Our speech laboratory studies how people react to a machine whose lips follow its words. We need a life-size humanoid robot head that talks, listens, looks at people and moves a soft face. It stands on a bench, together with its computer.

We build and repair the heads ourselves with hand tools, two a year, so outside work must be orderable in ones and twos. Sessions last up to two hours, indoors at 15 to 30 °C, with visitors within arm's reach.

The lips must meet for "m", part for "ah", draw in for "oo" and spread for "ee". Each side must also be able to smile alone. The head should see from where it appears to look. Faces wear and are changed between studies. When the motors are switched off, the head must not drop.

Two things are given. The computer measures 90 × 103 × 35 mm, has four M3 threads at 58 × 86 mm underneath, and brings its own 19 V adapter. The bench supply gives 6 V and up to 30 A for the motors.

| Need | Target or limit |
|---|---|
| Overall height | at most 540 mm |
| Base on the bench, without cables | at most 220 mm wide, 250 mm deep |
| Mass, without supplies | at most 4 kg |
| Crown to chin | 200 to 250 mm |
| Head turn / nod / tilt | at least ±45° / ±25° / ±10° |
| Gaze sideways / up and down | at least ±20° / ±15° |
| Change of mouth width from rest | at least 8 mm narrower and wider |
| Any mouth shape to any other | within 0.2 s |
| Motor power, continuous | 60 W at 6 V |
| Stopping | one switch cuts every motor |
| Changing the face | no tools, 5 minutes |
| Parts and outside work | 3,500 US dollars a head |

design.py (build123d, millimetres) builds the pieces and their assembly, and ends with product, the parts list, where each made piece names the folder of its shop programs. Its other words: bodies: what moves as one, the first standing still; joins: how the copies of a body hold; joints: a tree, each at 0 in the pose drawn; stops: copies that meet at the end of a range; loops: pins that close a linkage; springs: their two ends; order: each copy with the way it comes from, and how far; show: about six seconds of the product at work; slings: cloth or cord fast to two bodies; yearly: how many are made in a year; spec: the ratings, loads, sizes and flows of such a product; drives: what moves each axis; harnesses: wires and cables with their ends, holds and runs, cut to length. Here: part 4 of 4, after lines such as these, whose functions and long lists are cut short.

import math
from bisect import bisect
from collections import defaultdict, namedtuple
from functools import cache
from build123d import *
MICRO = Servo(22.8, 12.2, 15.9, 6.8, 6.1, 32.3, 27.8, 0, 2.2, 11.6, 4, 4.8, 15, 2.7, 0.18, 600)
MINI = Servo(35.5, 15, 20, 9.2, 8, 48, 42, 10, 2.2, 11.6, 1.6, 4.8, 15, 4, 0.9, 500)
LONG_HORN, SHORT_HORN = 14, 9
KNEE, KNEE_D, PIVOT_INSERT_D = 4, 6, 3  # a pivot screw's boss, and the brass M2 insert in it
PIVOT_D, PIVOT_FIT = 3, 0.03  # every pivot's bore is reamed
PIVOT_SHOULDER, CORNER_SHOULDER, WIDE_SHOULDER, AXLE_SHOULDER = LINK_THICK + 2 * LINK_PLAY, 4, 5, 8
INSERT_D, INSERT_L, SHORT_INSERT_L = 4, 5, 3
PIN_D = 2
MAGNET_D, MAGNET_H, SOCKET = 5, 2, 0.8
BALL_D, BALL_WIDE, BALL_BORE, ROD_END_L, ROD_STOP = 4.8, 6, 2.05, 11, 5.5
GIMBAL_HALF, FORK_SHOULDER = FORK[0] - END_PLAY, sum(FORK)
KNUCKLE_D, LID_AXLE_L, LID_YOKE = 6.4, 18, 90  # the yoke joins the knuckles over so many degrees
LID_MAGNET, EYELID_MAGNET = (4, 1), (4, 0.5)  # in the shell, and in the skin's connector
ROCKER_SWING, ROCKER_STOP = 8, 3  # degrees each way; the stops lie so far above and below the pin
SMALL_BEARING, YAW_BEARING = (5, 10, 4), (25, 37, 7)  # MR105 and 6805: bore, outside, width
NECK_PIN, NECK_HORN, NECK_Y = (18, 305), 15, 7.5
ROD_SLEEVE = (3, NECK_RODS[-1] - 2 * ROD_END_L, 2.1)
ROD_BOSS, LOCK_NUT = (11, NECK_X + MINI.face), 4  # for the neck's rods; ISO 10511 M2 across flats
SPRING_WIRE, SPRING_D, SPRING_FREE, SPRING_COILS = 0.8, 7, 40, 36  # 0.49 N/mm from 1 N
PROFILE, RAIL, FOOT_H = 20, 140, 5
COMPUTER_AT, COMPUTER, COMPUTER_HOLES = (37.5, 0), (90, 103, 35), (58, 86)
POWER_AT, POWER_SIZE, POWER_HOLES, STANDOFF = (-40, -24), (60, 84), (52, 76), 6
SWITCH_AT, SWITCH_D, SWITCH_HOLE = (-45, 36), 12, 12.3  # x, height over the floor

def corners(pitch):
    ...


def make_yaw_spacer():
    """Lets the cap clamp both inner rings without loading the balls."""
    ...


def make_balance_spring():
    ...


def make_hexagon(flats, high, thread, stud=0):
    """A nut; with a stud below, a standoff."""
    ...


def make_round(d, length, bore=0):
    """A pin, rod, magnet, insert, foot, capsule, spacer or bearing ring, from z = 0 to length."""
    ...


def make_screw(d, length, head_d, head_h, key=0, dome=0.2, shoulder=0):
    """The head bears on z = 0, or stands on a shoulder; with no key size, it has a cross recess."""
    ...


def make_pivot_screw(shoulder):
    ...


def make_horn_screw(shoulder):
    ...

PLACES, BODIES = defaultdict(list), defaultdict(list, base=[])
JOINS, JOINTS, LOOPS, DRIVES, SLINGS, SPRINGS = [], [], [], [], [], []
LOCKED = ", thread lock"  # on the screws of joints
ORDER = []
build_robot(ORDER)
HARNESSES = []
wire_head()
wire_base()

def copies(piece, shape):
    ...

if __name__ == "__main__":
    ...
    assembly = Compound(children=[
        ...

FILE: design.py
        *copies("Balance spring", make_balance_spring()),  # Balance spring
        *copies("Bearing inner ring", make_round(6.4, SMALL_BEARING[2], SMALL_BEARING[0])),  # Bearing inner ring
        *copies("Bearing outer ring", make_round(*SMALL_BEARING[1:], 6.5)),  # Bearing outer ring
        *copies("Yaw bearing inner ring", make_round(28.8, YAW_BEARING[2], YAW_BEARING[0])),  # Yaw bearing inner ring
        *copies("Yaw bearing outer ring", make_round(*YAW_BEARING[1:], 28.9)),  # Yaw bearing outer ring
        *copies("Pin 2x10", make_round(PIN_D, 10)),  # Pin 2x10
        *copies("Pin 3x18", make_round(PIVOT_D, LID_AXLE_L)),  # Pin 3x18
        *copies("Rod 30", make_round(2, -30)),  # Rod 30
        *copies("Rod 35", make_round(2, -35)),  # Rod 35
        *copies("Rod 75", make_round(2, -75)),  # Rod 75
        *copies("Rod sleeve", make_round(*ROD_SLEEVE)),  # Rod sleeve
        *copies("Insert", make_round(INSERT_D, -INSERT_L, 3)),  # Insert
        *copies("Pivot insert", make_round(PIVOT_INSERT_D, -KNEE, 2)),  # Pivot insert
        *copies("Short insert", make_round(PIVOT_INSERT_D, -SHORT_INSERT_L, 2)),  # Short insert
        *copies("Magnet", make_round(MAGNET_D, MAGNET_H)),  # Magnet
        *copies("Lid magnet", make_round(*LID_MAGNET)),  # Lid magnet
        *copies("Eyelid magnet", make_round(*EYELID_MAGNET)),  # Eyelid magnet
        *copies("Foot", make_round(16, -FOOT_H)),  # Foot
        *copies("Yaw spacer", make_yaw_spacer()),  # Yaw spacer
        *copies("Pivot screw, thread lock", make_pivot_screw(PIVOT_SHOULDER)),  # Pivot screw, thread lock
        *copies("Axle screw, thread lock", make_pivot_screw(AXLE_SHOULDER)),  # Axle screw, thread lock
        *copies("Gimbal axle screw, thread lock", make_horn_screw(FORK_SHOULDER)),  # Gimbal axle screw, thread lock
        *copies("Screw 2x6.5", make_screw(2, 6.5, 3.8, 1.65, dome=0.7)),  # Screw 2x6.5
        *copies("Screw 2x10", make_screw(2, 10, 3.8, 1.65, dome=0.7)),  # Screw 2x10
        *copies("Screw 2.9x9.5", make_screw(2.9, 9.5, 5.5, 2.4, dome=1)),  # Screw 2.9x9.5
        *copies("Screw M3x6", make_screw(3, 6, 5.7, 1.65, 2, 1.3)),  # Screw M3x6
        *copies("Screw M3x8", make_screw(3, 8, 5.7, 1.65, 2, 1.3)),  # Screw M3x8
        *copies("Screw M5x8", make_screw(5, 8, 9.5, 2.75, 3, 2.3)),  # Screw M5x8
        *copies("Screw M5x12", make_screw(5, 12, 9.5, 2.75, 3, 2.3)),  # Screw M5x12
        *copies("Screw M5x45", make_screw(5, 45, 9.5, 2.75, 3, 2.3)),  # Screw M5x45
        *copies("Horn screw 2.5, thread lock", make_horn_screw(PIVOT_SHOULDER)),  # Horn screw 2.5, thread lock
        *copies("Horn screw 4, thread lock", make_horn_screw(CORNER_SHOULDER)),  # Horn screw 4, thread lock
        *copies("Horn screw 5, thread lock", make_horn_screw(WIDE_SHOULDER)),  # Horn screw 5, thread lock
        *copies("Screw 2x6", make_screw(2, 6, 3.8, 1.65, dome=0.7)),  # Screw 2x6
        *copies("Screw M3x12, thread lock", make_screw(3, 12, 5.5, 3, 2.5)),  # Screw M3x12, thread lock
        *copies("Screw M3x14, thread lock", make_screw(3, 14, 5.5, 3, 2.5)),  # Screw M3x14, thread lock
        *copies("Screw M2x8, thread lock", make_screw(2, 8, 3.8, 2, 1.5)),  # Screw M2x8, thread lock
        *copies("Screw M2x10, thread lock", make_screw(2, 10, 3.8, 2, 1.5)),  # Screw M2x10, thread lock
        *copies("Screw M2x16", make_screw(2, 16, 3.8, 2, 1.5)),  # Screw M2x16
        *copies("Lock nut", make_hexagon(LOCK_NUT, 2.2, 2)),  # Lock nut
        *copies("Nut", make_hexagon(5.5, 2.4, 3)),  # Nut
    ])


def made(name, material, finish):
    return {name: {"folder": name.lower().replace(" ", "_"), "material": material, "finish": finish}}


def printed(finish, *names):
    return {name: made(name, "PA12", finish)[name] for name in names}


def bought(what, material, finish, grams, *threads):
    return {"bought": what, "material": material, "finish": finish, "grams": grams,
            **({"threads": threads} if threads else {})}


def thread(male, d, pitch, start, end):
    return {"male": male, "d": d, "pitch": pitch, "from": start, "to": end}


def horn(unit, size, reach, grams):
    hole = thread(False, 2, 0.4, (reach, 0, size.face), (reach, 0, size.face - size.horn))
    return bought(unit, "aluminium", "aluminium", grams, hole)


def shoulder_screw(shoulder, length, grams):
    return bought(f"shoulder screw 3 x {shoulder}, M2 x {length}", "steel", "steel", grams,
                  thread(True, 2, 0.4, (0, 0, 0), (0, 0, -length)))


MICRO_SERVO = "hobby servo micro 13 g, metal gears, potentiometer, 6 V, 0.18 N m"
MINI_SERVO = "hobby servo mini 40 g, metal gears, potentiometer, 6 V, 0.9 N m"
STANDARD_SERVO = "hobby servo standard 60 g, digital, potentiometer, 6 V, 1.8 N m"
ROD_END = "ball link rod end M2, flanged ball 4.8, bore 2"
SWITCH = "toggle switch 12 mm, on-off, 30 A, 6.3 tabs"
BLACK, DARK, WHITE = "#1c1c1e plastic", "#29282a plastic", "white plastic"
LAVENDER, ANODISED = "#bfa9d2", "black anodised"


def mouth(jaw, corners, lift, pout, smile=0):
    """One mouth shape: how far the jaw opens, the corners draw back and the lips part, pout and smile (0 to 1)."""
    return {"jaw": jaw, "left corner push": corners, "right corner push": corners, "left corner lift": -30 * smile,
            "right corner lift": -30 * smile, "upper lip lift": -lift, "upper lip push": -8 * pout,
            "upper lip roll": -10 * pout, "lower lip push": 30 * pout, "lower lip lift": lift}


def gaze(yaw, pitch, lids, brows):
    axes = {"eye yaw": yaw, "eye pitch": pitch, "upper lid": lids, "lower lid": -0.3 * lids, "inner brow": -brows,
            "outer brow": -brows}
    return {f"{side} {axis}": value for side in ("left", "right") for axis, value in axes.items()}


def neck(yaw, pitch, roll):
    return {"neck yaw": yaw, "neck pitch": pitch, "neck roll": roll}


product = {
    "name": "Emo lip-sync humanoid robot head",
    "yearly": 2,  # a laboratory's own builds
    "pieces": {
        **made("Face skin", "silicone", LAVENDER + " rubber"),  # cold-poured platinum silicone, Shore 00-30
        **printed(DARK, "Rear skull", "Front skull", "Jaw", "Post", "Top plate", "Front panel", "Brow lever"),
        **printed(DARK, "Upper lip holder", "Lower lip holder", "Lower lip rocker", "Skin connector",
                  "Corner connector", "Skin button"),
        **printed(DARK, "Left corner holder", "Right corner holder"),
        # These shells carry the skin's eyelids by their connectors; here they are dyed in the skin's colour
        **printed(LAVENDER + " plastic", "Left upper lid", "Left lower lid", "Right upper lid", "Right lower lid",
                  "Lid connector"),
        **printed(BLACK, "Mouth frame", "Left frame", "Right frame", "Chin bracket", "Yaw bracket", "Cable anchor"),
        **printed(WHITE, "Upper teeth", "Lower teeth", "Eyeball", "Eye gimbal", "Brow bridge"),
        **printed("#3a2018 plastic", "Iris"),
        **printed("#56565a plastic", "Neck yoke"),
        **{name: made(name, "aluminium 6061-T6", ANODISED)[name] for name in PLACES if name.startswith("Link")},
        **{name: made(name, "aluminium 6063-T6", ANODISED)[name] for name in ("Rail", "Upright", "Sill")},
        **made("Floor", "aluminium 5052-H32", ANODISED),
        **{name: made(name, "aluminium 6061-T6", "aluminium")[name]
           for name in ("Neck spindle", "Spindle cap", "Yaw spacer", "Neck cross")},
        **made("Bearing spacer", "brass C360", "brass"),
        **made("Oldham disc", "acetal (POM)", WHITE),
        **made("Servo board", "FR4", "green plastic"),
        **made("Power board", "FR4", "green plastic"),
        "Micro servo": bought(MICRO_SERVO, "pa6, glass-filled", BLACK, 12.3),
        "Long horn": horn(MICRO_SERVO, MICRO, LONG_HORN, 1.4),
        "Short horn": horn(MICRO_SERVO, MICRO, SHORT_HORN, 1.2),
        "Neck servo": bought(MINI_SERVO, "aluminium", BLACK, 38),
        "Neck servo horn": {**horn(MINI_SERVO, MINI, NECK_HORN, 2), "finish": ANODISED},
        "Yaw servo": bought(STANDARD_SERVO, "pa6, glass-filled", BLACK, 58),
        "Yaw servo horn": bought(STANDARD_SERVO, "aluminium", "aluminium", 3),
        "Rod end": bought(ROD_END, "PA6", BLACK, 0.2, thread(False, 2, 0.4, (ROD_END_L, 0, 0), (ROD_STOP - 0.7, 0, 0))),
        "Rod end ball": bought(ROD_END, "steel", "steel", 0.3),
        "Rod sleeve": bought(f"brass tube 3 x 0.45, cut to {ROD_SLEEVE[1]} mm", "brass", "brass", 2),
        **{f"Horn screw {shoulder}{LOCKED}": shoulder_screw(shoulder, 2.5, 0.4)
           for shoulder in (PIVOT_SHOULDER, CORNER_SHOULDER, WIDE_SHOULDER)},
        "Pivot screw" + LOCKED: shoulder_screw(PIVOT_SHOULDER, KNEE, 0.4),
        "Axle screw" + LOCKED: shoulder_screw(AXLE_SHOULDER, KNEE, 0.7),
        "Gimbal axle screw" + LOCKED: shoulder_screw(FORK_SHOULDER, 2.5, 0.8),
        "Balance spring": bought(f"extension spring {SPRING_WIRE} x {SPRING_D}, free length {SPRING_FREE}, "
                                 f"{SPRING_COILS} coils, with hooks", "spring steel", "blackened steel", 3),
        "Microphone boot": bought("rubber holder for a 6 mm microphone capsule", "silicone", "black rubber", 0.1),
        "Camera": bought("USB colour camera module 8 mm, 5 V 0.6 W", "glass", "black plastic", 2),
        "Speaker": bought("voice speaker 36 mm, 8 ohm, 1 W", "steel", "blackened steel", 9),
        "Microphone": bought("electret microphone 6 mm with solder pads", "aluminium", "aluminium", 0.3),
        "USB module": bought("USB hub and audio module with 1 W amplifier, 5 V", "FR4", "green plastic", 6),
        "Screen": bought("5 inch HDMI touch screen, 800 x 480, 5 V 2 W", "glass", "#232a4a plastic", 115),
        "Computer": bought("edge computer kit, Jetson Orin Nano, with fan, 19 V 15 W", "aluminium", "grey plastic", 175,
                           *(thread(False, 3, 0.5, (*p, 0), (*p, 7)) for p in corners(COMPUTER_HOLES))),
        "Servo switch": bought(SWITCH, "bakelite", BLACK, 18, thread(True, SWITCH_D, 0.75, (0, 0, 0), (0, 0, 10))),
        "Servo switch lever": bought(SWITCH, "brass", "chrome", 2),
        "Switch nut": bought("panel nut M12 x 0.75", "brass", "chrome", 1.5,
                             thread(False, SWITCH_D, 0.75, (0, 0, 0), (0, 0, 2.5))),
        "Standoff": bought("hexagon standoff M3 x 6, male and female", "brass", "brass", 1.2,
                           thread(True, 3, 0.5, (0, 0, 0), (0, 0, -5)),
                           thread(False, 3, 0.5, (0, 0, STANDOFF), (0, 0, 0.8))),
        "Corner cube": bought("three-way corner cube for 20 x 20 profile", "aluminium", ANODISED, 13),
        "Slot nut": bought("sliding T-slot nut, slot 6, M5", "steel", "zinc steel", 2.3,
                           thread(False, 5, 0.8, (0, 0, -0.6), (0, 0, -5.2))),
        **{f"Bearing {ring} ring": bought("ball bearing MR105ZZ, 5 x 10 x 4", "steel", "steel", grams)
           for ring, grams in (("inner", 0.4), ("outer", 0.9))},
        **{f"Yaw bearing {ring} ring": {"bought": "BEARING 6805"} for ring in ("inner", "outer")},
        **{f"Screw {size}": {"bought": f"TAPPING {size}"} for size in ("2x6", "2x6.5", "2x10", "2.9x9.5")},
        **{f"Screw {size}": {"bought": f"ISO7380 {size}", "finish": "blackened steel"}
           for size in ("M3x6", "M3x8", "M5x8", "M5x12", "M5x45")},
        **{f"Screw {size}{LOCKED}": {"bought": f"ISO4762 {size}", "finish": "blackened steel"}
           for size in ("M2x8", "M2x10", "M3x12", "M3x14")},
        "Screw M2x16": {"bought": "ISO4762 M2x16", "finish": "blackened steel"},
        "Lock nut": {"bought": "ISO10511 M2"},
        "Nut": {"bought": "ISO4032 M3"},
        **{f"Pin {size}": {"bought": f"ISO2338 {size}"} for size in ("2x10", "3x18")},
        **{f"Rod {length}": {"bought": f"ROD M2x{length}"} for length in (30, 35, 75)},
        "Insert": {"bought": "INSERT M3x5"},
        "Pivot insert": {"bought": "INSERT M2x4"},
        "Short insert": {"bought": "INSERT M2x3"},
        "Magnet": {"bought": "MAGNET 5x2"},  # N52
        "Lid magnet": {"bought": "MAGNET 4x1"},
        "Eyelid magnet": {"bought": "MAGNET 4x0.5"},
        "Foot": {"bought": "FOOT 16x5"},
    },
    "bodies": BODIES,
    "joins": JOINS,
    "joints": JOINTS,
    "loops": LOOPS,
    "drives": DRIVES,
    "slings": SLINGS,
    "springs": SPRINGS,
    "stops": [{"joint": "lower lip roll", "at": way * ROCKER_SWING,
               "between": ["Lower lip rocker-1", "Lower lip holder-1"]} for way in (-1, 1)],
    "harnesses": HARNESSES,
    "order": ORDER,
    "show": [
        {"move": {**neck(25, 0, 0), **gaze(20, 0, -5, 8), **mouth(-4, 0, -7, 0)}, "seconds": 1},
        {"move": gaze(0, 0, 26, 0), "seconds": 0.4},
        {"move": {**gaze(0, -8, -6, 9), **mouth(12, 5, 0, 0)}, "seconds": 0.6},
        {"move": {**neck(10, -6, 7), **mouth(-1, 40, 6, 0, 1)}, "seconds": 0.7},
        {"move": {**gaze(-20, 5, 3, -3), **mouth(7, -45, -4, 0.5)}, "seconds": 0.7},
        {"move": {**neck(-26, 0, -5), **mouth(-4, 0, -7, 0)}, "seconds": 0.8},
        {"move": {**gaze(0, -12, -4, 7), **mouth(12, -30, -5, 0.3)}, "seconds": 0.5},
        {"move": {**neck(-10, 12, 0), **mouth(-2, 12, 4, 0)}, "seconds": 0.6},
        {"move": {**neck(0, 0, 0), **gaze(0, 0, 0, 0), **mouth(0, 0, 0, 0)}, "seconds": 0.8},
    ],
    "spec": {"grams": 3500, "size": [None, None, 480], "volts": 6, "watts": 60},
}
